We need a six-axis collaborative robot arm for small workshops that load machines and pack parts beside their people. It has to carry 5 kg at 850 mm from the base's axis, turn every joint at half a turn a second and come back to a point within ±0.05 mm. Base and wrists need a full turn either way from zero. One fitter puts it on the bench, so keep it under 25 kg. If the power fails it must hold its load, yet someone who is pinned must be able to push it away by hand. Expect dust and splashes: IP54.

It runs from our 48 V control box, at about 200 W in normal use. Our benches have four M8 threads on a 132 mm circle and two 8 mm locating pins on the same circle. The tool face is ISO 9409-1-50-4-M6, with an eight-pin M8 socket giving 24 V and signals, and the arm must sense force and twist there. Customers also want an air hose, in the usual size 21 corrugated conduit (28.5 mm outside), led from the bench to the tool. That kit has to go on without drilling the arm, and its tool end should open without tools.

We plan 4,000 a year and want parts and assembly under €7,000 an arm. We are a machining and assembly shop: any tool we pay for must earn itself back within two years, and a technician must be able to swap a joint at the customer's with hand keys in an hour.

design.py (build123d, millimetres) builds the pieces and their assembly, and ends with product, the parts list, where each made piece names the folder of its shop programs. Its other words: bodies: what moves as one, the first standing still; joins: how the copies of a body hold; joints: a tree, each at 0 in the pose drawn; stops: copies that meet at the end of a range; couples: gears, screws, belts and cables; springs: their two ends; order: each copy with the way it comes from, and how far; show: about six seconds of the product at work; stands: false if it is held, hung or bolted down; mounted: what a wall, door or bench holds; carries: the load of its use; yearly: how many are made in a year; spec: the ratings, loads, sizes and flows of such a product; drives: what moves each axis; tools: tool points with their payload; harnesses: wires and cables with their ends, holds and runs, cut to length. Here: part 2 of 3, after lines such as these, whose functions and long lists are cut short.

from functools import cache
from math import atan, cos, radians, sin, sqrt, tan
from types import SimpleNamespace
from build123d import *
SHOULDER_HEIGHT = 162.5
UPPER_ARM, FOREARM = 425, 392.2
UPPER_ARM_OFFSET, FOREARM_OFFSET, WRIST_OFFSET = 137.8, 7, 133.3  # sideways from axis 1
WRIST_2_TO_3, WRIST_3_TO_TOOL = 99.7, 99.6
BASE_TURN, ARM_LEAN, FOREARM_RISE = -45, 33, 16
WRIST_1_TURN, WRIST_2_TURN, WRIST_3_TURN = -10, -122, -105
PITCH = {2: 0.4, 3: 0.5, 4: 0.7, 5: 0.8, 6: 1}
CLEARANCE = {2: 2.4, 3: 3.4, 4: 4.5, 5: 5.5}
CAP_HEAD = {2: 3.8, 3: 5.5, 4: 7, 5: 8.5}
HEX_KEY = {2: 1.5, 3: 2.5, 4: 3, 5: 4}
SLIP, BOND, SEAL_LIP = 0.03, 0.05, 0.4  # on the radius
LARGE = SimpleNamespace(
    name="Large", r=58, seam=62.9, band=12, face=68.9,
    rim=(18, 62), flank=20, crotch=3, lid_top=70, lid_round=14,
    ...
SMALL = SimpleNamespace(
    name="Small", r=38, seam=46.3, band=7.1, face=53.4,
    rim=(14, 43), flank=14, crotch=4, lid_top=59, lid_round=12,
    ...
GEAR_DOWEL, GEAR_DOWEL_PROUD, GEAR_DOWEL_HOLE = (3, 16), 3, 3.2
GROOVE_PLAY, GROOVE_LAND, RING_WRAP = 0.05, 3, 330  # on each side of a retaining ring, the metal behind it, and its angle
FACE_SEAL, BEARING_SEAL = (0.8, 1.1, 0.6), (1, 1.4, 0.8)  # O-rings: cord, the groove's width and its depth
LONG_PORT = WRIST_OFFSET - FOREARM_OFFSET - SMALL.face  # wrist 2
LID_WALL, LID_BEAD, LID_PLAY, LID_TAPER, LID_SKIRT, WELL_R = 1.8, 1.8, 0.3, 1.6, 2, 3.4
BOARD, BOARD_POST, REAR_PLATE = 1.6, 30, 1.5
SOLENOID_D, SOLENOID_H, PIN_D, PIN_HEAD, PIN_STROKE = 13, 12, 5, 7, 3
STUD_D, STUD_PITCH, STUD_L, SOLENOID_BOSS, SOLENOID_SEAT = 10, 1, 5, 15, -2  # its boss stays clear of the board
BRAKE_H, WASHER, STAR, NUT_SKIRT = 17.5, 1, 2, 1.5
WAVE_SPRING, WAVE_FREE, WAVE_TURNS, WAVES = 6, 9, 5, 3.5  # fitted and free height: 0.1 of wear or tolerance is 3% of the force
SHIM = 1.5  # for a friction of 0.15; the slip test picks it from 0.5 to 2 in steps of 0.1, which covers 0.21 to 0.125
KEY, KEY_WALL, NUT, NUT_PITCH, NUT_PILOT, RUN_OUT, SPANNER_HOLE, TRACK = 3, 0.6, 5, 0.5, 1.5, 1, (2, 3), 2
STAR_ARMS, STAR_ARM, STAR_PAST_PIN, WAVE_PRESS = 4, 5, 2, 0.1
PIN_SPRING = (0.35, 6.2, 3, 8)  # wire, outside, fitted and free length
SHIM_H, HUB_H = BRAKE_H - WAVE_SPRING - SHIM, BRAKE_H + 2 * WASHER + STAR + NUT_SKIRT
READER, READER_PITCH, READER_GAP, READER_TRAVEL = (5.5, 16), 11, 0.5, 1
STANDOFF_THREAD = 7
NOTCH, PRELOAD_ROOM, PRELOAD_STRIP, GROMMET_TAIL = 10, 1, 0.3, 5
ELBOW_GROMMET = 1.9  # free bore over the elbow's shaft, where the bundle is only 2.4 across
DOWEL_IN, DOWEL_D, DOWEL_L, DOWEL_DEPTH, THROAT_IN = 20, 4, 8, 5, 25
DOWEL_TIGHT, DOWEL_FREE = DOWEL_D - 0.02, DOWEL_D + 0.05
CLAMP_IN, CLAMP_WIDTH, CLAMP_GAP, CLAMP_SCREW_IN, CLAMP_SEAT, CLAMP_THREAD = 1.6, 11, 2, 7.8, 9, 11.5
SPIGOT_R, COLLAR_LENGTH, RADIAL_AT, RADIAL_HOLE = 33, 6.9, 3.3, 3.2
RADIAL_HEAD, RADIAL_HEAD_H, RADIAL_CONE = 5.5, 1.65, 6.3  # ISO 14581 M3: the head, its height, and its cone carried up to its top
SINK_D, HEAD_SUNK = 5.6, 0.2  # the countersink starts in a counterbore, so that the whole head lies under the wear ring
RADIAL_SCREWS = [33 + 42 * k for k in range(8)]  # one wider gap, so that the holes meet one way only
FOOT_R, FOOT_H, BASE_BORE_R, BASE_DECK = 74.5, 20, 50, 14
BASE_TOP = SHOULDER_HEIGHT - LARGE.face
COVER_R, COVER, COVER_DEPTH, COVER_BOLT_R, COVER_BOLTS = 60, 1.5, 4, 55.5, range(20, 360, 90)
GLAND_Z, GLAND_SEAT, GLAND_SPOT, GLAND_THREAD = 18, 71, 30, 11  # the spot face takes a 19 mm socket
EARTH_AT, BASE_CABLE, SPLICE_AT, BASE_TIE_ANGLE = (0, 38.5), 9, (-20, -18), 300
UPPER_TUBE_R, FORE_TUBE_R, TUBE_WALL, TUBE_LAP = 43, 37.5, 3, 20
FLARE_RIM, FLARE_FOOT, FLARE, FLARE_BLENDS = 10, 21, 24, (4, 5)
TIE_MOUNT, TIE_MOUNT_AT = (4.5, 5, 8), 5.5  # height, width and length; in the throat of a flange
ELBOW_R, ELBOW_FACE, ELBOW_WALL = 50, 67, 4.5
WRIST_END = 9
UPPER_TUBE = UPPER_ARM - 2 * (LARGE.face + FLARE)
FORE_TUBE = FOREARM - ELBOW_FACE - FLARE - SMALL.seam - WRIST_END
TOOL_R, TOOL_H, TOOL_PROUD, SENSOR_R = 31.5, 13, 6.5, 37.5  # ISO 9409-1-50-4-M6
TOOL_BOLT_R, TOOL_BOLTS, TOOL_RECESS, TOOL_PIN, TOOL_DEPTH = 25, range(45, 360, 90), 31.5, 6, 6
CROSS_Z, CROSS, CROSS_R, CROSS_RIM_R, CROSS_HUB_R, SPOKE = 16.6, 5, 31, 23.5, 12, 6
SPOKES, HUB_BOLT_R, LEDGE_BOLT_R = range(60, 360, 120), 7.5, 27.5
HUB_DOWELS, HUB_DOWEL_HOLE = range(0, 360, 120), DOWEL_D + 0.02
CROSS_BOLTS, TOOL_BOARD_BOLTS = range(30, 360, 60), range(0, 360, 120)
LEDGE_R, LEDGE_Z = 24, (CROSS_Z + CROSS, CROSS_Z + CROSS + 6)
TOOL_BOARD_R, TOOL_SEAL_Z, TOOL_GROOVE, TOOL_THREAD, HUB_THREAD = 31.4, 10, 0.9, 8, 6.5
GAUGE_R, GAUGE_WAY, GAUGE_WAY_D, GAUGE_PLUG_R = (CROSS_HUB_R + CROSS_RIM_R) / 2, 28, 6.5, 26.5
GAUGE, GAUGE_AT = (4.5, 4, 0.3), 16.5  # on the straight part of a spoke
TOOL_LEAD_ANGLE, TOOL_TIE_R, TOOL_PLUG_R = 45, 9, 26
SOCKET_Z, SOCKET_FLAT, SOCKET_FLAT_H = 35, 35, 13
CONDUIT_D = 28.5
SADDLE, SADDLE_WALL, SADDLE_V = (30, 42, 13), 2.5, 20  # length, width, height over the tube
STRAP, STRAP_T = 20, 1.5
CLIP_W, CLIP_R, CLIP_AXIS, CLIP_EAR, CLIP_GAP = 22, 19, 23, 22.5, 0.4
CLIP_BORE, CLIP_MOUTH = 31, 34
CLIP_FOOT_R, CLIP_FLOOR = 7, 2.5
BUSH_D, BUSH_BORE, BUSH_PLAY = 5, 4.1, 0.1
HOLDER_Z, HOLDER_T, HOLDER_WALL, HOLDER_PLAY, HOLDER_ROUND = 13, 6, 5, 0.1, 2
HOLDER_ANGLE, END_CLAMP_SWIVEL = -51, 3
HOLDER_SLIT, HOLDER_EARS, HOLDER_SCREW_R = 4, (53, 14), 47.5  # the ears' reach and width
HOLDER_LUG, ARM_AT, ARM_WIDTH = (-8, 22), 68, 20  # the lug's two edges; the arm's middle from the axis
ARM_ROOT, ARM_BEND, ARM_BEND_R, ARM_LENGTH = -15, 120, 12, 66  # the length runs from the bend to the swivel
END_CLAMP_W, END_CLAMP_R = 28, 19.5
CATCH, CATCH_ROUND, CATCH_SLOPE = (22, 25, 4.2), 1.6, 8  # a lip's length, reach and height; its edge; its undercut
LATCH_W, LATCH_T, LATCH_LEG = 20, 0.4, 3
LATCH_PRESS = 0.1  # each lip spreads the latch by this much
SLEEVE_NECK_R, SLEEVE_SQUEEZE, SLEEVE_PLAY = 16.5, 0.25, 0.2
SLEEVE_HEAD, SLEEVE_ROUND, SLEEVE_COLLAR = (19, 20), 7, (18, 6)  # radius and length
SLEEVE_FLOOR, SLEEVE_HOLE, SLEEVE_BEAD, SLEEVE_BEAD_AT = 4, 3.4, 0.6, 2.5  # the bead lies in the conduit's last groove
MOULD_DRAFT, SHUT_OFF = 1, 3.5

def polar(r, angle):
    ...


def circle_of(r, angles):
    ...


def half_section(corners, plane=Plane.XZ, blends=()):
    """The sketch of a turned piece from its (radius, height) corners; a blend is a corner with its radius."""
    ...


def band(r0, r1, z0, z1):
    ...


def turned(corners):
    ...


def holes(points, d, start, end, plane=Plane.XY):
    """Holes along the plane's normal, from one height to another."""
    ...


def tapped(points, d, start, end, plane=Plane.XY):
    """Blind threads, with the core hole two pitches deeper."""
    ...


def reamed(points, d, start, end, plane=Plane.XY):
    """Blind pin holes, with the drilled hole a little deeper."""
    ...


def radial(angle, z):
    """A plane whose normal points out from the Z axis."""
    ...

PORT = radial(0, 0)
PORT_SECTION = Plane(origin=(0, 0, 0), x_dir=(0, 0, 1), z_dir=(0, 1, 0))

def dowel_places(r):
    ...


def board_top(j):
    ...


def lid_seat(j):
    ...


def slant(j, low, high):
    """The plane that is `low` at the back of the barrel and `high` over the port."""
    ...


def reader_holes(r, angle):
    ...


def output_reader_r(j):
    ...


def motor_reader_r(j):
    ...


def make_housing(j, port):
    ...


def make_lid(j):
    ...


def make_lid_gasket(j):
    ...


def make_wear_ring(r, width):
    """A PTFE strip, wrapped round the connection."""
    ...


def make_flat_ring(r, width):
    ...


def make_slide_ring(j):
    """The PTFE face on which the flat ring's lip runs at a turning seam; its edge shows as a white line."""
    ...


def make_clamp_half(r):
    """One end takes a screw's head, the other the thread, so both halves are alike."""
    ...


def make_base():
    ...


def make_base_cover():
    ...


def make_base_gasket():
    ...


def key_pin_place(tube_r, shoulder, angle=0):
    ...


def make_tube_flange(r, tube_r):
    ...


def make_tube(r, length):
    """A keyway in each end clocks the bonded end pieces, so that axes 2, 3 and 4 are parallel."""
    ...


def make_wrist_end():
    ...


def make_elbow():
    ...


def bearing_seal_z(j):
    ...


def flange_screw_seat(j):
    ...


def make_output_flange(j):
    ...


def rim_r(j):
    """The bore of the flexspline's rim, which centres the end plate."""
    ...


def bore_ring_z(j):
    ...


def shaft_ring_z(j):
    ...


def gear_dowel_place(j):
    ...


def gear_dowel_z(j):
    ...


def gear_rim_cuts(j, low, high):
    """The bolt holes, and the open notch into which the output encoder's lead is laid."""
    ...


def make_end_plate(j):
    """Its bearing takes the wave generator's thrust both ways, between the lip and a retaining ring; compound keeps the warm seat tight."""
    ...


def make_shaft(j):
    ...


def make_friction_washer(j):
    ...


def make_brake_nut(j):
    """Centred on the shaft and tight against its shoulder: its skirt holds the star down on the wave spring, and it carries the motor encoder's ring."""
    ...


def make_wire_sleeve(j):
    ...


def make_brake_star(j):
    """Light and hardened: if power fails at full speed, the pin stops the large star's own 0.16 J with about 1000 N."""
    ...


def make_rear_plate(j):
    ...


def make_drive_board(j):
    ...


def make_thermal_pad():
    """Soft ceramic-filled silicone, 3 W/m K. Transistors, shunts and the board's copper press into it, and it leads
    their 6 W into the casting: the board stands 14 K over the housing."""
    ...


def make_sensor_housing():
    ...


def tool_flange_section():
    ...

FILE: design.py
def make_tool_flange():
    with BuildPart() as flange:
        revolve(half_section(tool_flange_section()), Axis.Z)
        tapped(circle_of(TOOL_BOLT_R, TOOL_BOLTS), 6, 0, TOOL_THREAD)
        reamed([(-TOOL_BOLT_R, 0)], TOOL_PIN, 0, TOOL_DEPTH + 1)
        tapped(circle_of(HUB_BOLT_R, SPOKES), 4, CROSS_Z, CROSS_Z - HUB_THREAD)
        reamed(circle_of(HUB_BOLT_R, HUB_DOWELS), DOWEL_TIGHT, CROSS_Z, CROSS_Z - DOWEL_DEPTH)
    return flange.part


def cross_windows():
    with BuildSketch() as windows:
        Circle(CROSS_RIM_R)
        Circle(CROSS_HUB_R, mode=Mode.SUBTRACT)
        with Locations(*[Rot(0, 0, a) for a in SPOKES]):
            Rectangle(CROSS_R, SPOKE, align=(Align.MIN, Align.CENTER), mode=Mode.SUBTRACT)
        fillet([v for v in windows.vertices() if abs(v.Y) > 0.1], 3.5)
    return windows.sketch


def sensor_cross_section():
    return [(0, 0), (CROSS_R, 0, 0.3), (CROSS_R, CROSS, 0.5), (0, CROSS)]


def make_sensor_cross():
    with BuildPart() as cross:
        revolve(half_section(sensor_cross_section()), Axis.Z)
        extrude(cross_windows(), CROSS, mode=Mode.SUBTRACT)
        holes(circle_of(LEDGE_BOLT_R, CROSS_BOLTS), CLEARANCE[3], 0, CROSS)
        holes(circle_of(HUB_BOLT_R, SPOKES), CLEARANCE[4], 0, CROSS)
        holes(circle_of(HUB_BOLT_R, HUB_DOWELS), HUB_DOWEL_HOLE, 0, CROSS)
    return cross.part


def make_tool_board():
    """Its rim lies on the housing's ledge with bare laminate: no via or track of the underside reaches so far."""
    with BuildPart() as board:
        with BuildSketch():
            Circle(TOOL_BOARD_R)
        extrude(amount=BOARD)
        holes(circle_of(LEDGE_BOLT_R, TOOL_BOARD_BOLTS), 3.2, 0, BOARD)
        holes(circle_of(GAUGE_R, [a + GAUGE_WAY for a in SPOKES]), GAUGE_WAY_D, 0, BOARD)
    return board.part


# ================================================================ conduit holders: X along the tube, Z away from it
def saddle_height(tube_r):
    """From the tube's axis to the top of a saddle whose vee rests on it."""
    return tube_r / cos(radians(SADDLE_V)) + SADDLE[2] - 2.5


def saddle_outside():
    with BuildPart() as outside:
        with BuildSketch():
            Rectangle(*SADDLE[:2])
        extrude(amount=-25, taper=-MOULD_DRAFT)
        fillet(outside.edges().group_by(Axis.Z)[-1].filter_by(Axis.X), 5)
    return outside.part


def saddle_vee():
    apex, wide = 2.5 - SADDLE[2], SADDLE[1]
    fall = apex - wide * tan(radians(SADDLE_V))
    with BuildPart() as vee:
        with BuildSketch(Plane.YZ):
            Polygon((0, apex), (-wide, fall), (-wide, -40), (wide, -40), (wide, fall), align=None)
        extrude(amount=SADDLE[0], both=True)
    return vee.part


def saddle_room():
    with BuildPart() as room:
        with BuildSketch(Plane.XY.offset(-SADDLE_WALL)):
            Rectangle(SADDLE[0] - 2 * SADDLE_WALL, SADDLE[1] - 2 * SADDLE_WALL)
        extrude(amount=-25, taper=-MOULD_DRAFT)
        fillet(room.edges().group_by(Axis.Z)[-1].filter_by(Axis.X), 2.5)
        with BuildSketch():  # boss for the swivel screw
            Circle(4)
        extrude(amount=-9.5, taper=MOULD_DRAFT, mode=Mode.SUBTRACT)
        with BuildSketch():
            Circle(1.4)
        extrude(amount=-12)
    return room.part


def make_saddle():
    with BuildPart() as saddle:
        add(saddle_outside())
        add(saddle_room(), mode=Mode.SUBTRACT)
        add(saddle_vee(), mode=Mode.SUBTRACT)
    return saddle.part


def half_ring(r, width):
    """Half a drum round the X axis, from its split face up; its ends lean, as the mould shuts on them."""
    with BuildPart() as ring:
        Cylinder(r, width + 2, rotation=(0, 90, 0))
        with BuildSketch(Plane.XY.offset(CLIP_GAP / 2)):
            Rectangle(width, 3 * r)
        extrude(amount=r + 1, taper=SHUT_OFF, mode=Mode.INTERSECT)
    return ring.part


def swivel_foot():
    with BuildPart() as foot:
        with BuildSketch(Plane.XY.offset(CLIP_AXIS)):
            Circle(CLIP_FOOT_R)
        extrude(amount=-10, taper=-MOULD_DRAFT)
    return foot.part


def swivel_hole():
    """The screw's head lies sunk under the bore."""
    floor, r = CLIP_AXIS - CLIP_FLOOR, BUSH_D / 2 + BUSH_PLAY
    return turned([(0, floor - 10), (4.4, floor - 10), (4.2, floor), (r, floor), (r, CLIP_AXIS + 1), (0, CLIP_AXIS + 1)])


def make_bush(under=0):
    """From the screw's head down through the foot and what lies under it."""
    return turned(band(BUSH_BORE / 2, BUSH_D / 2, -BUSH_PLAY - CLIP_FLOOR - under, 0))


def clip_body(foot):
    """Half a clip, solid; the lower half has a foot and longer ears."""
    with BuildPart() as body:
        add(half_ring(CLIP_R, CLIP_W))
        with BuildSketch(Plane.XY.offset(CLIP_GAP / 2)):
            SlotCenterToCenter(2 * CLIP_EAR, 7, rotation=90)
        extrude(amount=3, taper=MOULD_DRAFT)
        if foot:
            with BuildSketch(Plane.XY.offset(CLIP_GAP / 2)):
                with Locations((0, CLIP_EAR), (0, -CLIP_EAR)):
                    Circle(3)
            extrude(amount=7, taper=MOULD_DRAFT)
            add(swivel_foot())
    return body.part


def clip_room(foot):
    end = CLIP_W / 2 + 1
    with BuildPart() as room:
        with BuildSketch():
            with BuildLine():
                ThreePointArc((-end, CLIP_MOUTH / 2), (0, CLIP_BORE / 2), (end, CLIP_MOUTH / 2))
                Polyline((end, CLIP_MOUTH / 2), (end, 0), (-end, 0), (-end, CLIP_MOUTH / 2))
            make_face()
        revolve(axis=Axis.X)
        with BuildSketch():
            with Locations((0, CLIP_EAR), (0, -CLIP_EAR)):
                Circle(1.15 if foot else 1.6)
        extrude(amount=10)
        if foot:
            add(swivel_hole())
    return room.part


def make_clip(foot):
    with BuildPart() as clip:
        add(clip_body(foot))
        add(clip_room(foot), mode=Mode.SUBTRACT)
    return clip.part


def wrist_holder_outline(arm=0):
    """The collar with its lug, and `arm` of flat length from the arm's root to the swivel."""
    (near, far), reach = HOLDER_LUG, ARM_AT + ARM_WIDTH / 2
    with BuildSketch() as outline:
        Circle(SENSOR_R + HOLDER_WALL)
        Polygon((0, near), (reach - ARM_WIDTH, near), (reach - ARM_WIDTH, ARM_ROOT - arm), (reach, ARM_ROOT - arm), (reach, far), (0, far), align=None)
        Rectangle(*HOLDER_EARS[::-1], align=(Align.CENTER, Align.MAX))
        fillet([v for v in outline.vertices() if abs(v.Y - ARM_ROOT + arm) > 0.01], HOLDER_ROUND)
        if arm:
            with Locations((ARM_AT, ARM_ROOT - arm)):
                Circle(ARM_WIDTH / 2)
        Circle(SENSOR_R + HOLDER_PLAY, mode=Mode.SUBTRACT)
        Rectangle(HOLDER_SLIT, 2 * SENSOR_R, align=(Align.CENTER, Align.MAX), mode=Mode.SUBTRACT)
    return outline.sketch


def arm_face():
    """The outer face of the holder's arm, from the end of the bend; X runs along the arm."""
    centre = Pos(ARM_AT, ARM_ROOT, -HOLDER_T / 2 - ARM_BEND_R)
    return centre * Rot(ARM_BEND, 0, 0) * Pos(0, 0, ARM_BEND_R + HOLDER_T) * Rot(0, 0, -90)


def make_wrist_holder():
    ear, face = HOLDER_EARS[1] / 2, Plane(arm_face())
    with BuildPart() as holder:
        extrude(wrist_holder_outline(), HOLDER_T / 2, both=True)
        with BuildSketch(Plane((ARM_AT, ARM_ROOT, 0), x_dir=(1, 0, 0), z_dir=(0, -1, 0))):
            Rectangle(ARM_WIDTH, HOLDER_T)
        revolve(axis=Axis((0, ARM_ROOT, -HOLDER_T / 2 - ARM_BEND_R), (1, 0, 0)), revolution_arc=ARM_BEND)
        with BuildSketch(face):
            Rectangle(ARM_LENGTH, ARM_WIDTH, align=(Align.MIN, Align.CENTER))
            with Locations((ARM_LENGTH, 0)):
                Circle(ARM_WIDTH / 2)
        extrude(amount=-HOLDER_T)
        holes([(ARM_LENGTH, 0)], 4, 0, -HOLDER_T, face)
        for d, side in ((CLEARANCE[3], ear), (3, -ear)):
            holes([(-HOLDER_SCREW_R, 0)], d, 0, side, Plane.YZ)
    return holder.part


def catch_outline(grow, leg, lower=0):
    """From the split plane round a lip's edge and down its undercut, `grow` outside it."""
    centre, r = Vector(CATCH[1] - CATCH_ROUND, CATCH[2] - CATCH_ROUND - lower), CATCH_ROUND + grow
    side, edge, crest = (centre + Vector(polar(r, angle)) for angle in (0, 45, 90 + CATCH_SLOPE))
    return Vector(side.X, 0), side, edge, crest, crest - Vector(polar(leg, CATCH_SLOPE))


def end_clamp_body(foot):
    start, side, edge, crest, root = catch_outline(0, 2 * LATCH_LEG)
    with BuildPart() as body:
        with BuildSketch(Plane.YZ):
            with BuildLine():
                ThreePointArc(side, edge, crest)
                Polyline(crest, root, (root.X, 0), start, side)
            make_face()
            mirror(about=Plane.YZ)
        extrude(amount=CATCH[0], both=True)
        with BuildSketch(Plane.XY.offset(CLIP_GAP / 2)):
            Rectangle(CATCH[0], 3 * CATCH[1])
        extrude(amount=2 * CATCH[2], taper=SHUT_OFF, mode=Mode.INTERSECT)
        add(half_ring(END_CLAMP_R, END_CLAMP_W))
        if foot:
            add(swivel_foot())
    return body.part


def end_clamp_room(foot):
    with BuildPart() as room:
        Cylinder(SLEEVE_NECK_R, END_CLAMP_W + 2, rotation=(0, 90, 0))
        if foot:
            add(swivel_hole())
    return room.part


def make_end_clamp(foot):
    with BuildPart() as clamp:
        add(end_clamp_body(foot))
        add(end_clamp_room(foot), mode=Mode.SUBTRACT)
    return clamp.part


def make_latch():
    """A spring strip, hooked on one lip and pressed over the other's round edge by a thumb; the sleeve's squeezed neck keeps it taut."""
    inner, outer = (catch_outline(grow, LATCH_LEG, LATCH_PRESS) for grow in (0, LATCH_T))
    with BuildPart() as latch:
        with BuildSketch(Plane.YZ):
            with BuildLine():
                for start, side, edge, crest, tip in (inner, outer):
                    Line(start, side)
                    ThreePointArc(side, edge, crest)
                    Line(crest, tip)
                Line(inner[-1], outer[-1])
                mirror(about=Plane.XZ)
            make_face()
        extrude(amount=LATCH_W / 2, both=True)
    return latch.part


def make_strap(tube_r):
    """A non-slip strap round tube and saddle, with its buckle and folded-back tail."""
    top, corner = saddle_height(tube_r), 5
    centre = Vector(SADDLE[1] / 2 - corner + 0.1, top - corner)
    lean = next(a / 10 for a in range(900) if centre.dot(Vector(polar(1, a / 10))) + corner >= tube_r)

    def loop(grow):
        a, b = Vector(polar(tube_r + grow, lean)), centre + Vector(polar(corner + grow, lean))
        with BuildSketch(Plane.YZ) as sketch:
            with BuildLine():
                RadiusArc((0, -tube_r - grow), a, -tube_r - grow)
                Line(a, b)
                RadiusArc(b, (centre.X, top + grow), -corner - grow)
                Line((centre.X, top + grow), (0, top + grow))
                mirror(about=Plane.YZ)
            make_face()
        return sketch.sketch

    with BuildPart() as strap:
        extrude(loop(STRAP_T), STRAP / 2, both=True)
        for start, sweep, thick, wide in ((88, 55, 2 * STRAP_T, STRAP - 1), (80, 8, 5, STRAP + 5), (96, 8, 5, STRAP + 5)):
            section = half_section(band(tube_r + 0.5, tube_r + thick, -wide / 2, wide / 2), PORT_SECTION)
            revolve(Rot(start, 0, 0) * section, Axis.X, sweep)
        extrude(loop(0), STRAP, both=True, mode=Mode.SUBTRACT)
        holes([(0, 0)], BUSH_D + 2 * BUSH_PLAY, top - 1, top + 3)
    return strap.part


def sleeve_ends():
    """Mouth, shoulder and tip of the end sleeve, from the middle of its neck."""
    shoulder = END_CLAMP_W / 2 + SLEEVE_PLAY
    return -shoulder - SLEEVE_COLLAR[1], shoulder, shoulder + SLEEVE_HEAD[1]


def sleeve_outside():
    (mouth, shoulder, tip), neck, head = sleeve_ends(), SLEEVE_NECK_R + SLEEVE_SQUEEZE, SLEEVE_HEAD[0]
    nose = (head - 0.5, tip)
    with BuildPart() as outside:
        revolve(half_section([(0, mouth), (neck - 1, mouth), (SLEEVE_COLLAR[0], -shoulder - 1.5), (SLEEVE_COLLAR[0], -shoulder), (neck, -shoulder),
                              (neck, shoulder), (head, shoulder), nose, (0, tip)], blends=[(nose, SLEEVE_ROUND)]), Axis.Z)
    return outside.part


def sleeve_room():
    (mouth, _, tip), r = sleeve_ends(), CONDUIT_D / 2
    floor = tip - SLEEVE_FLOOR

    def bore(z, less=0):
        return r - less - z * tan(radians(0.6)), z

    bead = floor - SLEEVE_BEAD_AT
    return turned([(0, mouth), bore(mouth), bore(bead - 1), bore(bead, SLEEVE_BEAD), bore(bead + 1), bore(floor),
                   (SLEEVE_HOLE / 2 + 0.1, floor), (SLEEVE_HOLE / 2, tip), (0, tip)])


def make_end_sleeve():
    with BuildPart() as sleeve:
        add(sleeve_outside())
        add(sleeve_room(), mode=Mode.SUBTRACT)
    return sleeve.part


# ================================================================ bought units
def roller_path(j):
    """The four corners of the crossed rollers' raceway: inner, top, outer, bottom."""
    r, z = j.ring_r + 0.25, j.gear_z[1] - j.roller - 3
    return (r - j.roller, z), (r, z + j.roller), (r + j.roller, z), (r, z - j.roller)


def flange_seal_r(j):
    return j.pilot_r + 0.9


def rim_seal_r(j):
    return rim_r(j) + 1.4


def face_seal_groove(r, face, way):
    _, width, depth = FACE_SEAL
    return band(r - width / 2, r + width / 2, face, face + way * depth)


def make_gear_outer_ring(j):
    (low, high), bore = j.gear_z, j.ring_r + 0.5
    _, top, outer, bottom = roller_path(j)
    with BuildPart() as ring:
        revolve(half_section([(bore + 2.5, low), (j.gear_r - SLIP, low), (j.gear_r - SLIP, high), (bore, high), (bore, top[1] - 0.25), outer,
                              (bore, bottom[1] + 0.25), (bore, low + 4), (bore + 2.5, low + 4)]), Axis.Z)
        gear_rim_cuts(j, low, high)
        holes(gear_dowel_place(j), GEAR_DOWEL[0] - 0.02, gear_dowel_z(j), high)
        holes(reader_holes(output_reader_r(j), j.lead_angle), 2, low, low + 5)
    return ring.part


def make_gear_output_ring(j):
    inner, top, _, bottom = roller_path(j)
    low, high, teeth = j.output_z, j.gear_z[1] - 0.8, j.spline_r + 0.1
    with BuildPart() as ring:
        revolve(half_section([(j.pilot_r, low), (j.ring_r, low), (j.ring_r, bottom[1] + 0.25), inner, (j.ring_r, top[1] - 0.25), (j.ring_r, high),
                              (teeth + 1, high), (teeth + 1, j.cam[1] + 1), (teeth, j.cam[1] + 1), (teeth, low + 2), (j.pilot_r, low + 2)]), Axis.Z)
        revolve(half_section(face_seal_groove(flange_seal_r(j), low, 1)), Axis.Z, mode=Mode.SUBTRACT)
        holes(circle_of(j.flange_bolt_r, j.flange_bolts), j.screw, low, low + 2.5 * j.screw)
    return ring.part


def make_crossed_rollers(j):
    (a, z), (r, top), (b, _), (_, bottom) = roller_path(j)
    return turned([(a + 0.04, z), (r + 0.02, bottom + 0.02), (b, z), (r + 0.02, top - 0.02)])


def make_gear_seal(j):
    r, z = j.ring_r, j.gear_z[0]
    return turned([(r - SEAL_LIP, z + 2.5), (r + 1, z + 0.5), (r + 3, z + 0.5), (r + 3, z + 4), (r + 2, z + 4), (r + 2, z + 1.5), (r + 1.4, z + 1.5), (r + 0.6, z + 3.5), (r - SEAL_LIP, z + 3.2)])


def make_flexspline(j):
    r, low, high, rim = j.spline_r, j.gear_z[1], j.plate_z[0], rim_r(j)
    with BuildPart() as spline:
        revolve(half_section([(r - 0.5, j.cam[0]), (r, j.cam[0]), (r, low + 0.5), (rim, low + 0.5), (rim, low), (j.gear_r - SLIP, low),
                              (j.gear_r - SLIP, high), (rim, high), (rim, low + 1), (r - 0.5, low + 1)]), Axis.Z)
        revolve(half_section(face_seal_groove(rim_seal_r(j), high, -1)), Axis.Z, mode=Mode.SUBTRACT)
        gear_rim_cuts(j, low, high)
        holes(gear_dowel_place(j), GEAR_DOWEL_HOLE, low, high)
    return spline.part


def make_wave_generator(j):
    (low, high), r = j.cam, j.spline_r - 0.55
    with BuildPart() as cam:
        revolve(half_section(band(j.cam_seat / 2, r, low, high)), Axis.Z)
        for z in (low, high - 1):  # between the rings of the flexible bearing
            revolve(half_section(band(r - 4, r - 1, z, z + 1)), Axis.Z, mode=Mode.SUBTRACT)
    return cam.part


def make_bearing_ring(j, outer):
    bore, split_d, outside, width = j.bearing
    r, middle = split_d / 2 + 0.02 * outer, width / 2
    track = [(r, 0), (r, middle - 1.2), (r + 1.2, middle), (r, middle + 1.2), (r, width)]
    seat = (outside if outer else bore) / 2
    return turned([(seat, 0, 0.3), *track, (seat, width, 0.3)])


def retaining_ring(inner, outer, thick):
    with BuildPart() as ring:
        revolve(half_section(band(inner, outer, 0, thick)), Axis.Z, RING_WRAP)
    return ring.part


def make_bore_ring(j):
    groove, thick, wall = j.bore_ring
    return retaining_ring(groove / 2 - wall, groove / 2, thick)


def make_shaft_ring(j):
    groove, thick, wall = j.shaft_ring
    return retaining_ring(groove / 2, groove / 2 + wall, thick)


def make_stator(j):
    low, high = j.stack
    with BuildPart() as stator:
        revolve(half_section([(j.air_gap_r, low), (j.stator_r - SLIP, low), (j.stator_r - SLIP, high, 0.3), (j.air_gap_r, high)]), Axis.Z)
        coil = half_section(band(j.air_gap_r + 1, j.stator_r - 1.8, low - j.end_turn, high + j.end_turn))
        for k in range(12):
            revolve(Rot(0, 0, j.lead_angle + 30 * k - 13) * coil, Axis.Z, 26)
    return stator.part


def make_rotor(j):
    return turned([(j.rotor_seat / 2, j.stack[0], 0.1), (j.air_gap_r - 0.5, j.stack[0]), (j.air_gap_r - 0.5, j.stack[1]), (j.rotor_seat / 2, j.stack[1])])


def make_output_track(j):
    return turned(band(j.ring_r + SLIP, output_reader_r(j) - READER[0] / 2 - READER_GAP, 0, 3))


def make_reader(height, hole):
    with BuildPart() as reader:
        with BuildSketch():
            RectangleRounded(*READER, 2)
        extrude(amount=-height)
        holes(reader_holes(0, 0), hole, -height, 0)
    return reader.part


def make_encoder_ring(j):
    return turned(band(j.encoder_r - TRACK, j.encoder_r, 0, NUT))


def waved_strip(rims, strip):
    with BuildPart() as spring:
        add(Solid.extrude(Face.make_surface_from_curves(*rims), (0, 0, strip)))
    return spring.part


def make_wave_spring(j):
    """Flat wire, wound crest on crest; the waves of the end turns run out, so that it presses evenly on shim and washer."""
    rise, steps = (WAVE_SPRING + 2 * WAVE_PRESS) / WAVE_TURNS, round(8 * WAVES)
    path = []
    for turn in (k / steps for k in range(steps * (WAVE_TURNS + 1))):
        low, high = max(turn - 1, 0) * rise + 0.02, min(turn, WAVE_TURNS) * rise - j.wave_strip - 0.02
        if high > low:
            path.append((360 * turn, low + (high - low) * cos(radians(180 * WAVES * turn)) ** 2 - WAVE_PRESS))
    return waved_strip([Edge.make_spline([(*polar(r, a), z) for a, z in path]) for r in (j.brake_seat / 2 + 0.15, j.washer_r - 0.5)], j.wave_strip)


def make_brake_shim(j):
    return turned(band(j.brake_seat / 2 + 0.05, j.washer_r, 0, SHIM))


def make_preload_washer(j):
    """Three waves, whose crests press on the faces below and above."""
    middle = (PRELOAD_ROOM - PRELOAD_STRIP) / 2
    path = [(a, middle + (middle + WAVE_PRESS) * cos(radians(3 * a))) for a in range(0, 360, 15)]
    radii = (j.bearing[1] / 2 + 0.6, j.bearing[2] / 2 - 0.2)
    return waved_strip([Edge.make_spline([(*polar(r, a), z) for a, z in path], periodic=True) for r in radii], PRELOAD_STRIP)


def make_solenoid():
    """A locking solenoid, screwed into the housing through a gap in the board; its steel body guides the pin and ends the stroke both ways."""
    r, stud, guide, room, roof = SOLENOID_D / 2, STUD_D / 2, PIN_D / 2 + 0.02, PIN_HEAD / 2 + 0.05, 2 + PIN_STROKE
    with BuildPart() as solenoid:
        revolve(half_section([(0, SOLENOID_SEAT - STUD_L), (stud, SOLENOID_SEAT - STUD_L, 0.5), (stud, SOLENOID_SEAT), (r, SOLENOID_SEAT), (r, SOLENOID_H, 0.5), (guide, SOLENOID_H),
                              (guide, roof), (room, roof), (room, 0), (0, 0)]), Axis.Z)
        with Locations((0, r, SOLENOID_H), (0, -r, SOLENOID_H)):  # spanner flats
            Box(SOLENOID_D, 2, 6, mode=Mode.SUBTRACT)
    return solenoid.part


def make_brake_pin():
    r, head = PIN_D / 2, SOLENOID_H + 3
    return turned([(0, 0), (PIN_HEAD / 2, 0), (PIN_HEAD / 2, 2), (r, 2), (r, head), (PIN_HEAD / 2, head), (PIN_HEAD / 2, BRAKE_H, 0.4), (0, BRAKE_H)])


def make_pin_spring():
    wire, outside, fitted, _ = PIN_SPRING
    return turned(band(outside / 2 - wire, outside / 2, 0, fitted))


def standoff_floor(length):
    return max(length - STANDOFF_THREAD, 4)


def make_standoff(length):
    with BuildPart() as standoff:
        with BuildSketch():
            RegularPolygon(2.5, 6, major_radius=False, rotation=30)
        extrude(amount=length)
        with BuildSketch():
            Circle(1.5)
        extrude(amount=-6)
        holes([(0, 0)], 3, length, standoff_floor(length))
    return standoff.part


def make_grommet(j, grip=None):
    """The plate's hole holds it shut on the wires, so that twist and pull end here; over the shaft its tail also steadies the wire sleeve."""
    r, bore, tail = j.grommet[0] / 2, (grip or j.grommet[1]) / 2, j.sleeve[1] / 2 - 0.2
    return turned([(bore, -1), (tail - 1.2, -2), (tail - 1.2, -GROMMET_TAIL), (tail, -GROMMET_TAIL, 0.5), (tail, -1), (r + 0.5, -1), (r + 0.5, 0), (r, 0),
                   (r, REAR_PLATE), (r + 1, REAR_PLATE), (r + 1, REAR_PLATE + 1.2, 0.5), (bore, REAR_PLATE + 1.2)])


def hex_socket(top, across, depth):
    with BuildSketch(Plane.XY.offset(top)) as socket:
        RegularPolygon(across / 2, 6, major_radius=False)
    extrude(socket.sketch, -depth, mode=Mode.SUBTRACT)


def shank(d, length):
    return [(0, -length), (d / 2, -length, 0.12 * d)]


@cache
def make_cap_screw(d, length):
    with BuildPart() as screw:
        revolve(half_section([*shank(d, length), (d / 2, 0), (CAP_HEAD[d] / 2, 0), (CAP_HEAD[d] / 2, d, 0.08 * d), (0, d)]), Axis.Z)
        hex_socket(d, HEX_KEY[d], 0.55 * d)
    return screw.part


def make_button_screw(length, d=3):
    head = [(r * d / 3, z * d / 3) for r, z in ((1.5, 0), (2.85, 0), (2.85, 0.25), (2.6, 0.66), (1.3, 1.65), (0, 1.65))]
    with BuildPart() as screw:
        revolve(half_section([*shank(d, length), *head]), Axis.Z)
        hex_socket(head[-1][1], (d + 1) / 2, d / 3)
    return screw.part


def make_wrist_screw():
    with BuildPart() as screw:
        revolve(half_section([*shank(3, 8), (1.5, -RADIAL_HEAD_H), (RADIAL_HEAD / 2, (RADIAL_HEAD - RADIAL_CONE) / 2), (RADIAL_HEAD / 2, 0), (0, 0)]), Axis.Z)
        hex_socket(0, 2.2, 1.1)
    return screw.part


def make_tapping_screw(d, length):
    head, high = 0.95 * d, 0.83 * d
    with BuildPart() as screw:
        revolve(half_section([(0, -length), (0.1 * d, -length), (d / 2, 0.8 * d - length), (d / 2, 0), (head, 0), (head, 0.58 * high), (0.65 * head, high), (0, high)]), Axis.Z)
        hex_socket(high, 0.7 * d, 0.5 * high)
    return screw.part


def make_dowel(d=DOWEL_D, length=DOWEL_L):
    return turned([(0, 0), (d / 2, 0, d / 10), (d / 2, length, d / 10), (0, length)])


def make_tie_mount():
    with BuildPart() as mount:
        Box(*TIE_MOUNT, align=(Align.MIN, Align.CENTER, Align.CENTER))
        with Locations((TIE_MOUNT[0] / 2, 0, 0)):
            Box(1.5, TIE_MOUNT[1], 3.2, mode=Mode.SUBTRACT)
    return mount.part


def make_gland():
    bore = BASE_CABLE / 2 + 0.1
    with BuildPart() as gland:
        revolve(half_section([(bore, -8), (8, -8), (8, 0), (7.6, 0), (7.6, 5.5), (10.6, 5.5), (10.6, 19), (7.6, 25), (bore, 25)]), Axis.Z)
        with BuildSketch():
            RegularPolygon(9.5, 6, major_radius=False)
            Circle(bore, mode=Mode.SUBTRACT)
        extrude(amount=3.5)
    return gland.part


def make_tool_socket():
    with BuildPart() as socket:  # IEC 61076-2-104, M8, eight pins
        revolve(half_section([(0, -5), (4, -5, 0.3), (4, 0), (5, 0), (5, 2), (4, 2), (4, 8, 0.3), (0, 8)]), Axis.Z)
        holes([(0, 0), *circle_of(2, range(0, 357, 51))], 0.8, 4, 8)
    return socket.part


def make_socket_cap():
    with BuildPart() as cap:
        revolve(half_section([(4, 2), (5, 2), (5, 10), (0, 10), (0, 8.6), (4, 8.6)], blends=[((5, 10), 2)]), Axis.Z)
    return cap.part


def make_o_ring(r, cord):
    with BuildPart() as seal:
        Torus(r, cord / 2)
    return seal.part


def make_bearing_seal(j):
    return make_o_ring((j.bearing[2] + BEARING_SEAL[2]) / 2, BEARING_SEAL[0])


def make_strain_gauge():
    """A full bridge of grids at 45 degrees. It reads shear, which is the same all along a spoke: on top the force round
    the tool's axis, on the flank the force along it. The six readings give the three forces and the three moments."""
    with BuildPart() as gauge:
        with BuildSketch():
            Rectangle(*GAUGE[:2])
        extrude(amount=GAUGE[2])
    return gauge.part


# ================================================================ where everything stands
ALONG_PORT = PORT.location
FLIP = Rot(180, 0, 0)
AXIS_1 = Pos(0, 0, SHOULDER_HEIGHT)
OUT_1 = AXIS_1 * Rot(0, 0, BASE_TURN)
OUT_2 = AXIS_1 * ALONG_PORT * Pos(0, 0, UPPER_ARM_OFFSET)
AXIS_2 = OUT_2 * Rot(0, 0, ARM_LEAN)
AXIS_3 = AXIS_2 * Pos(UPPER_ARM, 0, 0) * Rot(0, 0, 180)
OUT_3 = AXIS_3 * Rot(0, 0, 90 + FOREARM_RISE - ARM_LEAN)
ELBOW = OUT_3 * Pos(0, 0, FOREARM_OFFSET - UPPER_ARM_OFFSET)
AXIS_4 = ELBOW * Pos(FOREARM, 0, 0) * Rot(0, 180, 0)
OUT_4 = AXIS_4 * Rot(0, 0, WRIST_1_TURN)
AXIS_5 = OUT_4 * Pos(0, 0, FOREARM_OFFSET - WRIST_OFFSET) * ALONG_PORT
OUT_5 = AXIS_5 * Rot(0, 0, WRIST_2_TURN)
AXIS_6 = OUT_5 * Pos(0, 0, -WRIST_2_TO_3) * ALONG_PORT
OUT_6 = AXIS_6 * Rot(0, 0, WRIST_3_TURN)
TOOL = OUT_6 * Pos(0, 0, -WRIST_3_TO_TOOL)
BASE = Rot(0, 0, BASE_TURN)
UPPER, FORE = AXIS_2 * ALONG_PORT, ELBOW * ALONG_PORT  # Z runs along the tubes

NAMES = ["base", "shoulder", "elbow", "wrist 1", "wrist 2", "wrist 3"]
SIZES = [LARGE] * 3 + [SMALL] * 3
AXES = [AXIS_1, AXIS_2, AXIS_3, AXIS_4, AXIS_5, AXIS_6]
OUTPUTS = [OUT_1, OUT_2, OUT_3, OUT_4, OUT_5, OUT_6]

# Mating faces; Z points from the side that holds the dowels to the other
CLAMPED = [OUT_1 * Pos(0, 0, -LARGE.face), OUT_2 * Pos(0, 0, -LARGE.face), UPPER * Pos(0, 0, LARGE.face),
           AXIS_3 * ALONG_PORT * Pos(0, 0, LARGE.face), OUT_3 * Pos(0, 0, -LARGE.face), FORE * Pos(0, 0, ELBOW_FACE)]
CLAMP_RADII = [LARGE.r] * 5 + [ELBOW_R]
TIE_MOUNTS = [CLAMPED[n] * Pos(-sqrt((CLAMP_RADII[n] - THROAT_IN) ** 2 - (TIE_MOUNT[1] / 2) ** 2), 0, TIE_MOUNT_AT) for n in (2, 5)]
TIE_MOUNTS.append(TOOL * radial(TOOL_LEAD_ANGLE, LEDGE_Z[1] + BOARD).offset(TOOL_TIE_R).location)
TIE_MOUNTS.append(BASE * Rot(0, 0, BASE_TIE_ANGLE - 180) * Pos(-sqrt(BASE_BORE_R ** 2 - (TIE_MOUNT[2] / 2) ** 2), 0, GLAND_Z) * Rot(90, 0, 0))
# Seats of the screwed connections; Z points out of the collar
SCREWED = [AXIS_4 * ALONG_PORT * Pos(0, 0, SMALL.seam), *(out * Pos(0, 0, -SMALL.face) for out in OUTPUTS[3:])]
KEY_PINS = [CLAMPED[2] * key_pin_place(UPPER_TUBE_R, FLARE), CLAMPED[3] * key_pin_place(UPPER_TUBE_R, FLARE),
            CLAMPED[5] * key_pin_place(FORE_TUBE_R, FLARE), SCREWED[0] * key_pin_place(FORE_TUBE_R, WRIST_END, 180)]

GAUGES = [TOOL * Rot(0, 0, a) * face for a in SPOKES
          for face in (Pos(GAUGE_AT, 0, LEDGE_Z[0]), Pos(GAUGE_AT, SPOKE / 2, CROSS_Z + CROSS / 2) * Rot(-90, 0, 0))]

# Conduit holders: the tube's frame, its radius, the place along it, the angle round it, the clip's swivel
HOLDERS = [(UPPER, UPPER_TUBE_R, 120, -58, -24), (UPPER, UPPER_TUBE_R, 266, -63, 34), (FORE, FORE_TUBE_R, 218, -112, -93)]
STRAPS = [tube * radial(angle, along).location for tube, _, along, angle, _ in HOLDERS]
SADDLES = [strap * Pos(0, 0, saddle_height(h[1])) for strap, h in zip(STRAPS, HOLDERS)]
CLIPS = [saddle * Pos(0, 0, STRAP_T + CLIP_AXIS) * Rot(0, 0, h[4]) for saddle, h in zip(SADDLES, HOLDERS)]
WRIST_HOLDER = TOOL * Pos(0, 0, HOLDER_Z) * Rot(0, 0, HOLDER_ANGLE)
END_CLAMP = WRIST_HOLDER * arm_face() * Pos(ARM_LENGTH, 0, CLIP_AXIS) * Rot(0, 0, END_CLAMP_SWIVEL)
PIVOTS = [foot * Pos(0, 0, CLIP_FLOOR + BUSH_PLAY - CLIP_AXIS) for foot in (*CLIPS, END_CLAMP)]
LATCHES = [END_CLAMP, END_CLAMP * FLIP]
SOCKET = TOOL * radial(180, SOCKET_Z).offset(SOCKET_FLAT).location
GLAND = BASE * radial(180, GLAND_Z).offset(GLAND_SEAT).location


def ring_of(points, z, turn=Location()):
    return [Pos(x, y, z) * turn for x, y in points]


DOWELS = [c * p for c, r in zip(CLAMPED, CLAMP_RADII) for p in ring_of(dowel_places(r), -DOWEL_DEPTH)]
DOWELS += [TOOL * p for p in ring_of(circle_of(HUB_BOLT_R, HUB_DOWELS), CROSS_Z - DOWEL_DEPTH)]


def seats(k):
    """Every piece inside joint k, with the places of its copies."""
    j, here = SIZES[k], [Location()]
    size, top = j.name, board_top(j)
    plate, brake = top + BOARD_POST, top + BRAKE_H
    solenoid, posts = Pos(*polar(j.solenoid_r, j.solenoid_angle), top), circle_of(j.post_r, j.posts)
    bearings = [Pos(0, 0, j.front_z), Pos(0, 0, j.rear_z)]
    grommets, thin = ring_of([(0, 0), (j.grommet_x, 0)], plate), int(NAMES[k] == "elbow")
    housed = {
        **{f"{size} {piece}": here for piece in ("gear outer ring", "flexspline", "crossed rollers", "gear seal", "wave generator", "end plate", "shaft", "stator", "rotor", "lid")},
        f"{size} bearing inner ring": bearings,
        f"{size} bearing outer ring": bearings,
        f"{size} bore circlip": [Pos(0, 0, bore_ring_z(j))],
        f"{size} shaft circlip": [Pos(0, 0, shaft_ring_z(j))],
        f"{size} gear screw": ring_of(circle_of(j.gear_bolt_r, j.gear_bolts), j.gear_z[0], FLIP),
        f"{size} rim seal": [Pos(0, 0, j.plate_z[0] - FACE_SEAL[2] / 2)],
        f"{size} slide ring": [Pos(0, 0, -j.seam)],
        "Gear dowel": ring_of(gear_dowel_place(j), gear_dowel_z(j)),
        "Output encoder reader": [Rot(0, 0, j.lead_angle) * Pos(output_reader_r(j), 0, j.gear_z[0])],
        "Motor encoder reader": [Rot(0, 0, j.reader_angle) * Pos(motor_reader_r(j), 0, plate)],
        "Reader screw": ring_of(reader_holes(output_reader_r(j), j.lead_angle), j.gear_z[0] - 3, FLIP)
        + ring_of(reader_holes(motor_reader_r(j), j.reader_angle), plate + REAR_PLATE),
        f"{size} drive board": [Pos(0, 0, j.board_z)],
        "Thermal pad": [Pos(0, 0, j.bulkhead[1])] if j is LARGE else [],
        "Brake solenoid": [solenoid],
        "Brake pin": [solenoid],
        "Brake pin spring": [solenoid * Pos(0, 0, SOLENOID_H)],
        f"{size} friction washer": [Pos(0, 0, brake), Pos(0, 0, brake + WASHER + STAR)],
        f"{size} brake star": [Pos(0, 0, brake + WASHER) * Rot(0, 0, j.solenoid_angle + 180 / STAR_ARMS)],
        f"{size} wave spring": [Pos(0, 0, brake - WAVE_SPRING)],
        f"{size} brake shim": [Pos(0, 0, top + SHIM_H)],
        f"{size} motor encoder ring": [Pos(0, 0, top + HUB_H)],
        f"{size} brake nut": [Pos(0, 0, top + HUB_H)],
        "Board standoff": [Rot(0, 0, a) * Pos(j.post_r, 0, top) for a in j.posts],
        f"{size} rear plate": [Pos(0, 0, plate)],
        "Elbow grommet": grommets[:thin],
        f"{size} grommet": grommets[thin:],
        f"{size} lid standoff": [Rot(0, 0, a) * Pos(j.post_r, 0, plate + REAR_PLATE) for a in j.posts],
        f"{size} lid gasket": [slant(j, *j.rim).location],
        f"{size} lid screw": ring_of(posts, lid_seat(j) + LID_WALL),
    }
    driven = {
        f"{size} gear output ring": here,
        f"{size} output flange": here,
        f"{size} flange seal": [Pos(0, 0, j.output_z + FACE_SEAL[2] / 2)],
        f"{size} bearing seal": [Pos(0, 0, bearing_seal_z(j))],
        f"{size} output encoder ring": [Pos(0, 0, j.gear_z[0] - 3.3)],
        f"{size} wire sleeve": [Pos(0, 0, -j.face)],
        f"{size} preload washer": [Pos(0, 0, j.front_z - PRELOAD_ROOM)],
        f"{size} flange screw": ring_of(circle_of(j.flange_bolt_r, j.flange_bolts), flange_screw_seat(j), FLIP),
    }
    return {name: [frame * p for p in spots] for frame, table in ((AXES[k], housed), (OUTPUTS[k], driven)) for name, spots in table.items()}


SEATS = [seats(k) for k in range(6)]


def in_joints(name, piece):
    return [place * piece for table in SEATS for place in table.get(name, [])]


def at_each(places, piece):
    return [place * piece for place in places]


if __name__ == "__main__":
    assembly = Compound(children=[
        BASE * make_base(),  # Base-1
        BASE * Pos(0, 0, COVER_DEPTH - COVER) * make_base_cover(),  # Base cover-1
        BASE * Pos(0, 0, COVER_DEPTH) * make_base_gasket(),  # Base gasket-1
        *at_each([BASE * p for p in ring_of(circle_of(COVER_BOLT_R, COVER_BOLTS), COVER_DEPTH - COVER, FLIP)], make_button_screw(8)),  # Cover screw
        GLAND * make_gland(),  # Cable gland-1
        BASE * Pos(*EARTH_AT, BASE_TOP - BASE_DECK - 0.8) * FLIP * make_cap_screw(4, 10),  # Earth screw-1
        *at_each(AXES[:3], make_housing(LARGE, LARGE.seam)),  # Large housing
        *at_each([AXIS_4, AXIS_6], make_housing(SMALL, SMALL.seam)),  # Small housing
        AXIS_5 * make_housing(SMALL, LONG_PORT),  # Wrist 2 housing-1
        *at_each(CLAMPED[2:4], make_tube_flange(LARGE.r, UPPER_TUBE_R)),  # Upper arm flange
        CLAMPED[2] * Pos(0, 0, FLARE) * make_tube(UPPER_TUBE_R, UPPER_TUBE),  # Upper arm tube-1
        ELBOW * make_elbow(),  # Elbow piece-1
        CLAMPED[5] * make_tube_flange(ELBOW_R, FORE_TUBE_R),  # Forearm flange-1
        CLAMPED[5] * Pos(0, 0, FLARE) * make_tube(FORE_TUBE_R, FORE_TUBE),  # Forearm tube-1
        SCREWED[0] * make_wrist_end(),  # Forearm wrist end-1
        *at_each(TIE_MOUNTS, make_tie_mount()),  # Tie mount
        *at_each(DOWELS, make_dowel()),  # Dowel
        *at_each(KEY_PINS, make_dowel()),  # Key pin
        *at_each([c * Rot(0, 0, a) for c in CLAMPED[:5] for a in (0, 180)], make_clamp_half(LARGE.r)),  # Large clamp half
        *at_each([CLAMPED[5] * Rot(0, 0, a) for a in (0, 180)], make_clamp_half(ELBOW_R)),  # Forearm clamp half
        *at_each([c * Rot(0, 0, a) * Pos(r - CLAMP_SCREW_IN, CLAMP_SEAT, 0) * Rot(-90, 0, 0) for c, r in zip(CLAMPED, CLAMP_RADII) for a in (0, 180)], make_cap_screw(5, 20)),  # Clamp screw
        *at_each([s * radial(a, RADIAL_AT).offset(SMALL.r - CLAMP_IN - HEAD_SUNK).location for s in SCREWED for a in RADIAL_SCREWS], make_wrist_screw()),  # Wrist screw
        *at_each(CLAMPED[:5], make_wear_ring(LARGE.r, LARGE.band)),  # Large wear ring
        *at_each(CLAMPED[:5], make_flat_ring(LARGE.r, LARGE.band)),  # Large flat ring
        CLAMPED[5] * make_wear_ring(ELBOW_R, LARGE.band),  # Forearm wear ring-1
        CLAMPED[5] * make_flat_ring(ELBOW_R, LARGE.band),  # Forearm flat ring-1
        *at_each([s * Pos(0, 0, SMALL.band / 2) for s in SCREWED], make_wear_ring(SMALL.r, SMALL.band)),  # Small wear ring
        *at_each([s * Pos(0, 0, SMALL.band / 2) for s in SCREWED], make_flat_ring(SMALL.r, SMALL.band)),  # Small flat ring
        *in_joints("Large gear outer ring", make_gear_outer_ring(LARGE)),  # Large gear outer ring
        *in_joints("Large gear output ring", make_gear_output_ring(LARGE)),  # Large gear output ring
        *in_joints("Large crossed rollers", make_crossed_rollers(LARGE)),  # Large crossed rollers
        *in_joints("Large gear seal", make_gear_seal(LARGE)),  # Large gear seal
        *in_joints("Large flexspline", make_flexspline(LARGE)),  # Large flexspline
        *in_joints("Large wave generator", make_wave_generator(LARGE)),  # Large wave generator
        *in_joints("Large gear screw", make_cap_screw(LARGE.screw, LARGE.gear_screw)),  # Large gear screw
        *in_joints("Large rim seal", make_o_ring(rim_seal_r(LARGE), FACE_SEAL[0])),  # Large rim seal
        *in_joints("Large flange seal", make_o_ring(flange_seal_r(LARGE), FACE_SEAL[0])),  # Large flange seal
        *in_joints("Large bearing seal", make_bearing_seal(LARGE)),  # Large bearing seal
        *in_joints("Large slide ring", make_slide_ring(LARGE)),  # Large slide ring
        *in_joints("Large output flange", make_output_flange(LARGE)),  # Large output flange
        *in_joints("Large flange screw", make_cap_screw(LARGE.screw, LARGE.flange_screw)),  # Large flange screw
        *in_joints("Large output encoder ring", make_output_track(LARGE)),  # Large output encoder ring
        *in_joints("Large wire sleeve", make_wire_sleeve(LARGE)),  # Large wire sleeve
        *in_joints("Large end plate", make_end_plate(LARGE)),  # Large end plate
        *in_joints("Large shaft", make_shaft(LARGE)),  # Large shaft
        *in_joints("Large bearing inner ring", make_bearing_ring(LARGE, False)),  # Large bearing inner ring
        *in_joints("Large bearing outer ring", make_bearing_ring(LARGE, True)),  # Large bearing outer ring
        *in_joints("Large bore circlip", make_bore_ring(LARGE)),  # Large bore circlip
        *in_joints("Large shaft circlip", make_shaft_ring(LARGE)),  # Large shaft circlip
        *in_joints("Large stator", make_stator(LARGE)),  # Large stator
        *in_joints("Large rotor", make_rotor(LARGE)),  # Large rotor
        *in_joints("Thermal pad", make_thermal_pad()),  # Thermal pad
        *in_joints("Large drive board", make_drive_board(LARGE)),  # Large drive board
        *in_joints("Large friction washer", make_friction_washer(LARGE)),  # Large friction washer
        *in_joints("Large brake star", make_brake_star(LARGE)),  # Large brake star
        *in_joints("Large wave spring", make_wave_spring(LARGE)),  # Large wave spring
        *in_joints("Large brake shim", make_brake_shim(LARGE)),  # Large brake shim
        *in_joints("Large brake nut", make_brake_nut(LARGE)),  # Large brake nut
        *in_joints("Large preload washer", make_preload_washer(LARGE)),  # Large preload washer
        *in_joints("Large motor encoder ring", make_encoder_ring(LARGE)),  # Large motor encoder ring
        *in_joints("Large rear plate", make_rear_plate(LARGE)),  # Large rear plate
        *in_joints("Large grommet", make_grommet(LARGE)),  # Large grommet
        *in_joints("Elbow grommet", make_grommet(LARGE, ELBOW_GROMMET)),  # Elbow grommet
        *in_joints("Large lid standoff", make_standoff(LARGE.lid_post)),  # Large lid standoff
        *in_joints("Large lid gasket", make_lid_gasket(LARGE)),  # Large lid gasket
        *in_joints("Large lid", make_lid(LARGE)),  # Large lid
        *in_joints("Large lid screw", make_cap_screw(3, LARGE.lid_screw)),  # Large lid screw
        *in_joints("Small gear outer ring", make_gear_outer_ring(SMALL)),  # Small gear outer ring
        *in_joints("Small gear output ring", make_gear_output_ring(SMALL)),  # Small gear output ring
        *in_joints("Small crossed rollers", make_crossed_rollers(SMALL)),  # Small crossed rollers
        *in_joints("Small gear seal", make_gear_seal(SMALL)),  # Small gear seal
        *in_joints("Small flexspline", make_flexspline(SMALL)),  # Small flexspline
        *in_joints("Small wave generator", make_wave_generator(SMALL)),  # Small wave generator
        *in_joints("Small gear screw", make_cap_screw(SMALL.screw, SMALL.gear_screw)),  # Small gear screw
        *in_joints("Small rim seal", make_o_ring(rim_seal_r(SMALL), FACE_SEAL[0])),  # Small rim seal
        *in_joints("Small flange seal", make_o_ring(flange_seal_r(SMALL), FACE_SEAL[0])),  # Small flange seal
        *in_joints("Small bearing seal", make_bearing_seal(SMALL)),  # Small bearing seal
        *in_joints("Small slide ring", make_slide_ring(SMALL)),  # Small slide ring
        *in_joints("Small output flange", make_output_flange(SMALL)),  # Small output flange
        *in_joints("Small flange screw", make_cap_screw(SMALL.screw, SMALL.flange_screw)),  # Small flange screw
        *in_joints("Small output encoder ring", make_output_track(SMALL)),  # Small output encoder ring
        *in_joints("Small wire sleeve", make_wire_sleeve(SMALL)),  # Small wire sleeve
        *in_joints("Small end plate", make_end_plate(SMALL)),  # Small end plate
        *in_joints("Small shaft", make_shaft(SMALL)),  # Small shaft
        *in_joints("Small bearing inner ring", make_bearing_ring(SMALL, False)),  # Small bearing inner ring
        *in_joints("Small bearing outer ring", make_bearing_ring(SMALL, True)),  # Small bearing outer ring
        *in_joints("Small bore circlip", make_bore_ring(SMALL)),  # Small bore circlip
        *in_joints("Small shaft circlip", make_shaft_ring(SMALL)),  # Small shaft circlip
        *in_joints("Small stator", make_stator(SMALL)),  # Small stator
        *in_joints("Small rotor", make_rotor(SMALL)),  # Small rotor
        *in_joints("Small drive board", make_drive_board(SMALL)),  # Small drive board
        *in_joints("Small friction washer", make_friction_washer(SMALL)),  # Small friction washer
        *in_joints("Small brake star", make_brake_star(SMALL)),  # Small brake star
        *in_joints("Small wave spring", make_wave_spring(SMALL)),  # Small wave spring
        *in_joints("Small brake shim", make_brake_shim(SMALL)),  # Small brake shim
        *in_joints("Small brake nut", make_brake_nut(SMALL)),  # Small brake nut
        *in_joints("Small preload washer", make_preload_washer(SMALL)),  # Small preload washer
        *in_joints("Small motor encoder ring", make_encoder_ring(SMALL)),  # Small motor encoder ring
        *in_joints("Small rear plate", make_rear_plate(SMALL)),  # Small rear plate
        *in_joints("Small grommet", make_grommet(SMALL)),  # Small grommet
        *in_joints("Small lid standoff", make_standoff(SMALL.lid_post)),  # Small lid standoff
        *in_joints("Small lid gasket", make_lid_gasket(SMALL)),  # Small lid gasket
        *in_joints("Small lid", make_lid(SMALL)),  # Small lid
        *in_joints("Small lid screw", make_cap_screw(3, SMALL.lid_screw)),  # Small lid screw
        *in_joints("Gear dowel", make_dowel(*GEAR_DOWEL)),  # Gear dowel
        *in_joints("Output encoder reader", make_reader(3, CLEARANCE[2])),  # Output encoder reader
        *in_joints("Motor encoder reader", make_reader(6.5, 2)),  # Motor encoder reader
        *in_joints("Reader screw", make_cap_screw(2, 6)),  # Reader screw
        *in_joints("Brake solenoid", make_solenoid()),  # Brake solenoid
        *in_joints("Brake pin", make_brake_pin()),  # Brake pin
        *in_joints("Brake pin spring", make_pin_spring()),  # Brake pin spring
        *in_joints("Board standoff", make_standoff(BOARD_POST)),  # Board standoff
        TOOL * make_sensor_housing(),  # Sensor housing-1
        TOOL * Pos(0, 0, CROSS_Z) * make_sensor_cross(),  # Sensor cross-1
        *at_each(GAUGES, make_strain_gauge()),  # Strain gauge
        *at_each([TOOL * p for p in ring_of(circle_of(LEDGE_BOLT_R, CROSS_BOLTS), CROSS_Z, FLIP)], make_cap_screw(3, 10)),  # Cross screw
        TOOL * make_tool_flange(),  # Tool flange-1
        TOOL * Pos(0, 0, TOOL_SEAL_Z) * make_o_ring(TOOL_R - 0.3, 1.5),  # Tool seal-1
        *at_each([TOOL * p for p in ring_of(circle_of(HUB_BOLT_R, SPOKES), LEDGE_Z[0])], make_cap_screw(4, 10)),  # Hub screw
        TOOL * Pos(0, 0, LEDGE_Z[1]) * make_tool_board(),  # Tool board-1
        *at_each([TOOL * p for p in ring_of(circle_of(LEDGE_BOLT_R, TOOL_BOARD_BOLTS), LEDGE_Z[1] + BOARD)], make_button_screw(6)),  # Tool board screw
        SOCKET * make_tool_socket(),  # Tool socket-1
        SOCKET * make_socket_cap(),  # Socket cap-1
        *at_each(SADDLES, make_saddle()),  # Holder saddle
        *at_each(STRAPS[:2], make_strap(UPPER_TUBE_R)),  # Long strap
        *at_each(STRAPS[2:], make_strap(FORE_TUBE_R)),  # Short strap
        *at_each([c * FLIP for c in CLIPS], make_clip(True)),  # Conduit clip
        *at_each(CLIPS, make_clip(False)),  # Conduit clip cap
        *at_each(PIVOTS[:-1], make_bush(STRAP_T)),  # Clip bush
        *at_each(PIVOTS[:-1], make_tapping_screw(3.5, 13)),  # Swivel screw
        *at_each([c * Pos(0, y, 3 + CLIP_GAP / 2) for c in CLIPS for y in (CLIP_EAR, -CLIP_EAR)], make_tapping_screw(2.9, 9.5)),  # Clip screw
        WRIST_HOLDER * make_wrist_holder(),  # Wrist holder-1
        WRIST_HOLDER * Pos(HOLDER_EARS[1] / 2, -HOLDER_SCREW_R, 0) * ALONG_PORT * make_cap_screw(3, 14),  # Holder screw-1
        PIVOTS[-1] * make_bush(),  # End clamp bush-1
        PIVOTS[-1] * make_button_screw(8, 4),  # End clamp screw-1
        END_CLAMP * FLIP * make_end_clamp(True),  # End clamp-1
        END_CLAMP * make_end_clamp(False),  # End clamp cap-1
        *at_each(LATCHES, make_latch()),  # Spring latch
        END_CLAMP * ALONG_PORT * make_end_sleeve(),  # End sleeve-1
    ])


# ================================================================ the product
def point(frame, x=0, y=0, z=0):
    return [round(v, 3) for v in (frame * Pos(x, y, z)).position]


def way(frame, x=0, y=0, z=0):
    return [round(v, 6) for v in ((frame * Pos(x, y, z)).position - frame.position).normalized()]


def some(name, k, each=1):
    """The k-th set of copies of a piece."""
    return [f"{name}-{k * each + n + 1}" for n in range(each)]


def of(k, *pieces):
    """The copies of these pieces in joint k; a name in small letters takes the joint's size."""
    found = []
    for piece in pieces:
        name = f"{SIZES[k].name} {piece}" if piece.islower() else piece
        before = sum(len(table.get(name, [])) for table in SEATS[:k])
        found += [f"{name}-{before + n + 1}" for n in range(len(SEATS[k][name]))]
    return found


def one(k, piece, n=0):
    return of(k, piece)[n]


def grommets_of(k):
    """The one over the shaft, then the one over the port."""
    return of(k, "Elbow grommet", "grommet")


def made(name, material, finish, **more):
    return {name: {"folder": name.lower().replace(" ", "_"), "material": material, "finish": finish, **more}}


def bought(name, what, material=None, finish=None, grams=None, **more):
    given = {"material": material, "finish": finish, "grams": grams, **more}
    return {name: {"bought": what, **{key: v for key, v in given.items() if v is not None}}}


def threads(points, d, start, end, male=False, pitch=None):
    return [{"male": male, "d": d, "pitch": pitch or PITCH[d], "from": [x, y, start], "to": [x, y, end]} for x, y in points]


GREY, BLUE, BRIGHT, BLACK = "#85878a paint", "#9cc6e2 plastic", "aluminium", "black plastic"
ALU, HARD_ALU, STEEL, CENTRE = "aluminium 6061-T6", "aluminium 7075-T6", "bearing steel 100Cr6", [(0, 0)]
LOCKED = "12.9 precoated"  # with thread-locking compound; M3 take 2 N m, M4 4.5, the clamps 4
SOLENOID = "tubular locking solenoid 13 x 14, M10 x 1, 48 V 2 W, stroke 3, with hardened 5 mm pin for 1500 N side load and return spring"


def standoff(name, length):
    return bought(name, f"hexagon standoff M3 x {length}, male-female, precoated", "brass C360", "chrome", round(0.16 * length, 1),
                  threads=threads(CENTRE, 3, 0, -6, True) + threads(CENTRE, 3, length, standoff_floor(length)))


def grommet(name, hole, bore):
    return bought(name, f"slit sleeved cable grommet for a {hole} mm hole, bore {bore}", "rubber EPDM", "black rubber", 0.5)


def face_seal(name, r):
    return bought(name, f"ORING {2 * r - FACE_SEAL[0]:g}x{FACE_SEAL[0]}")
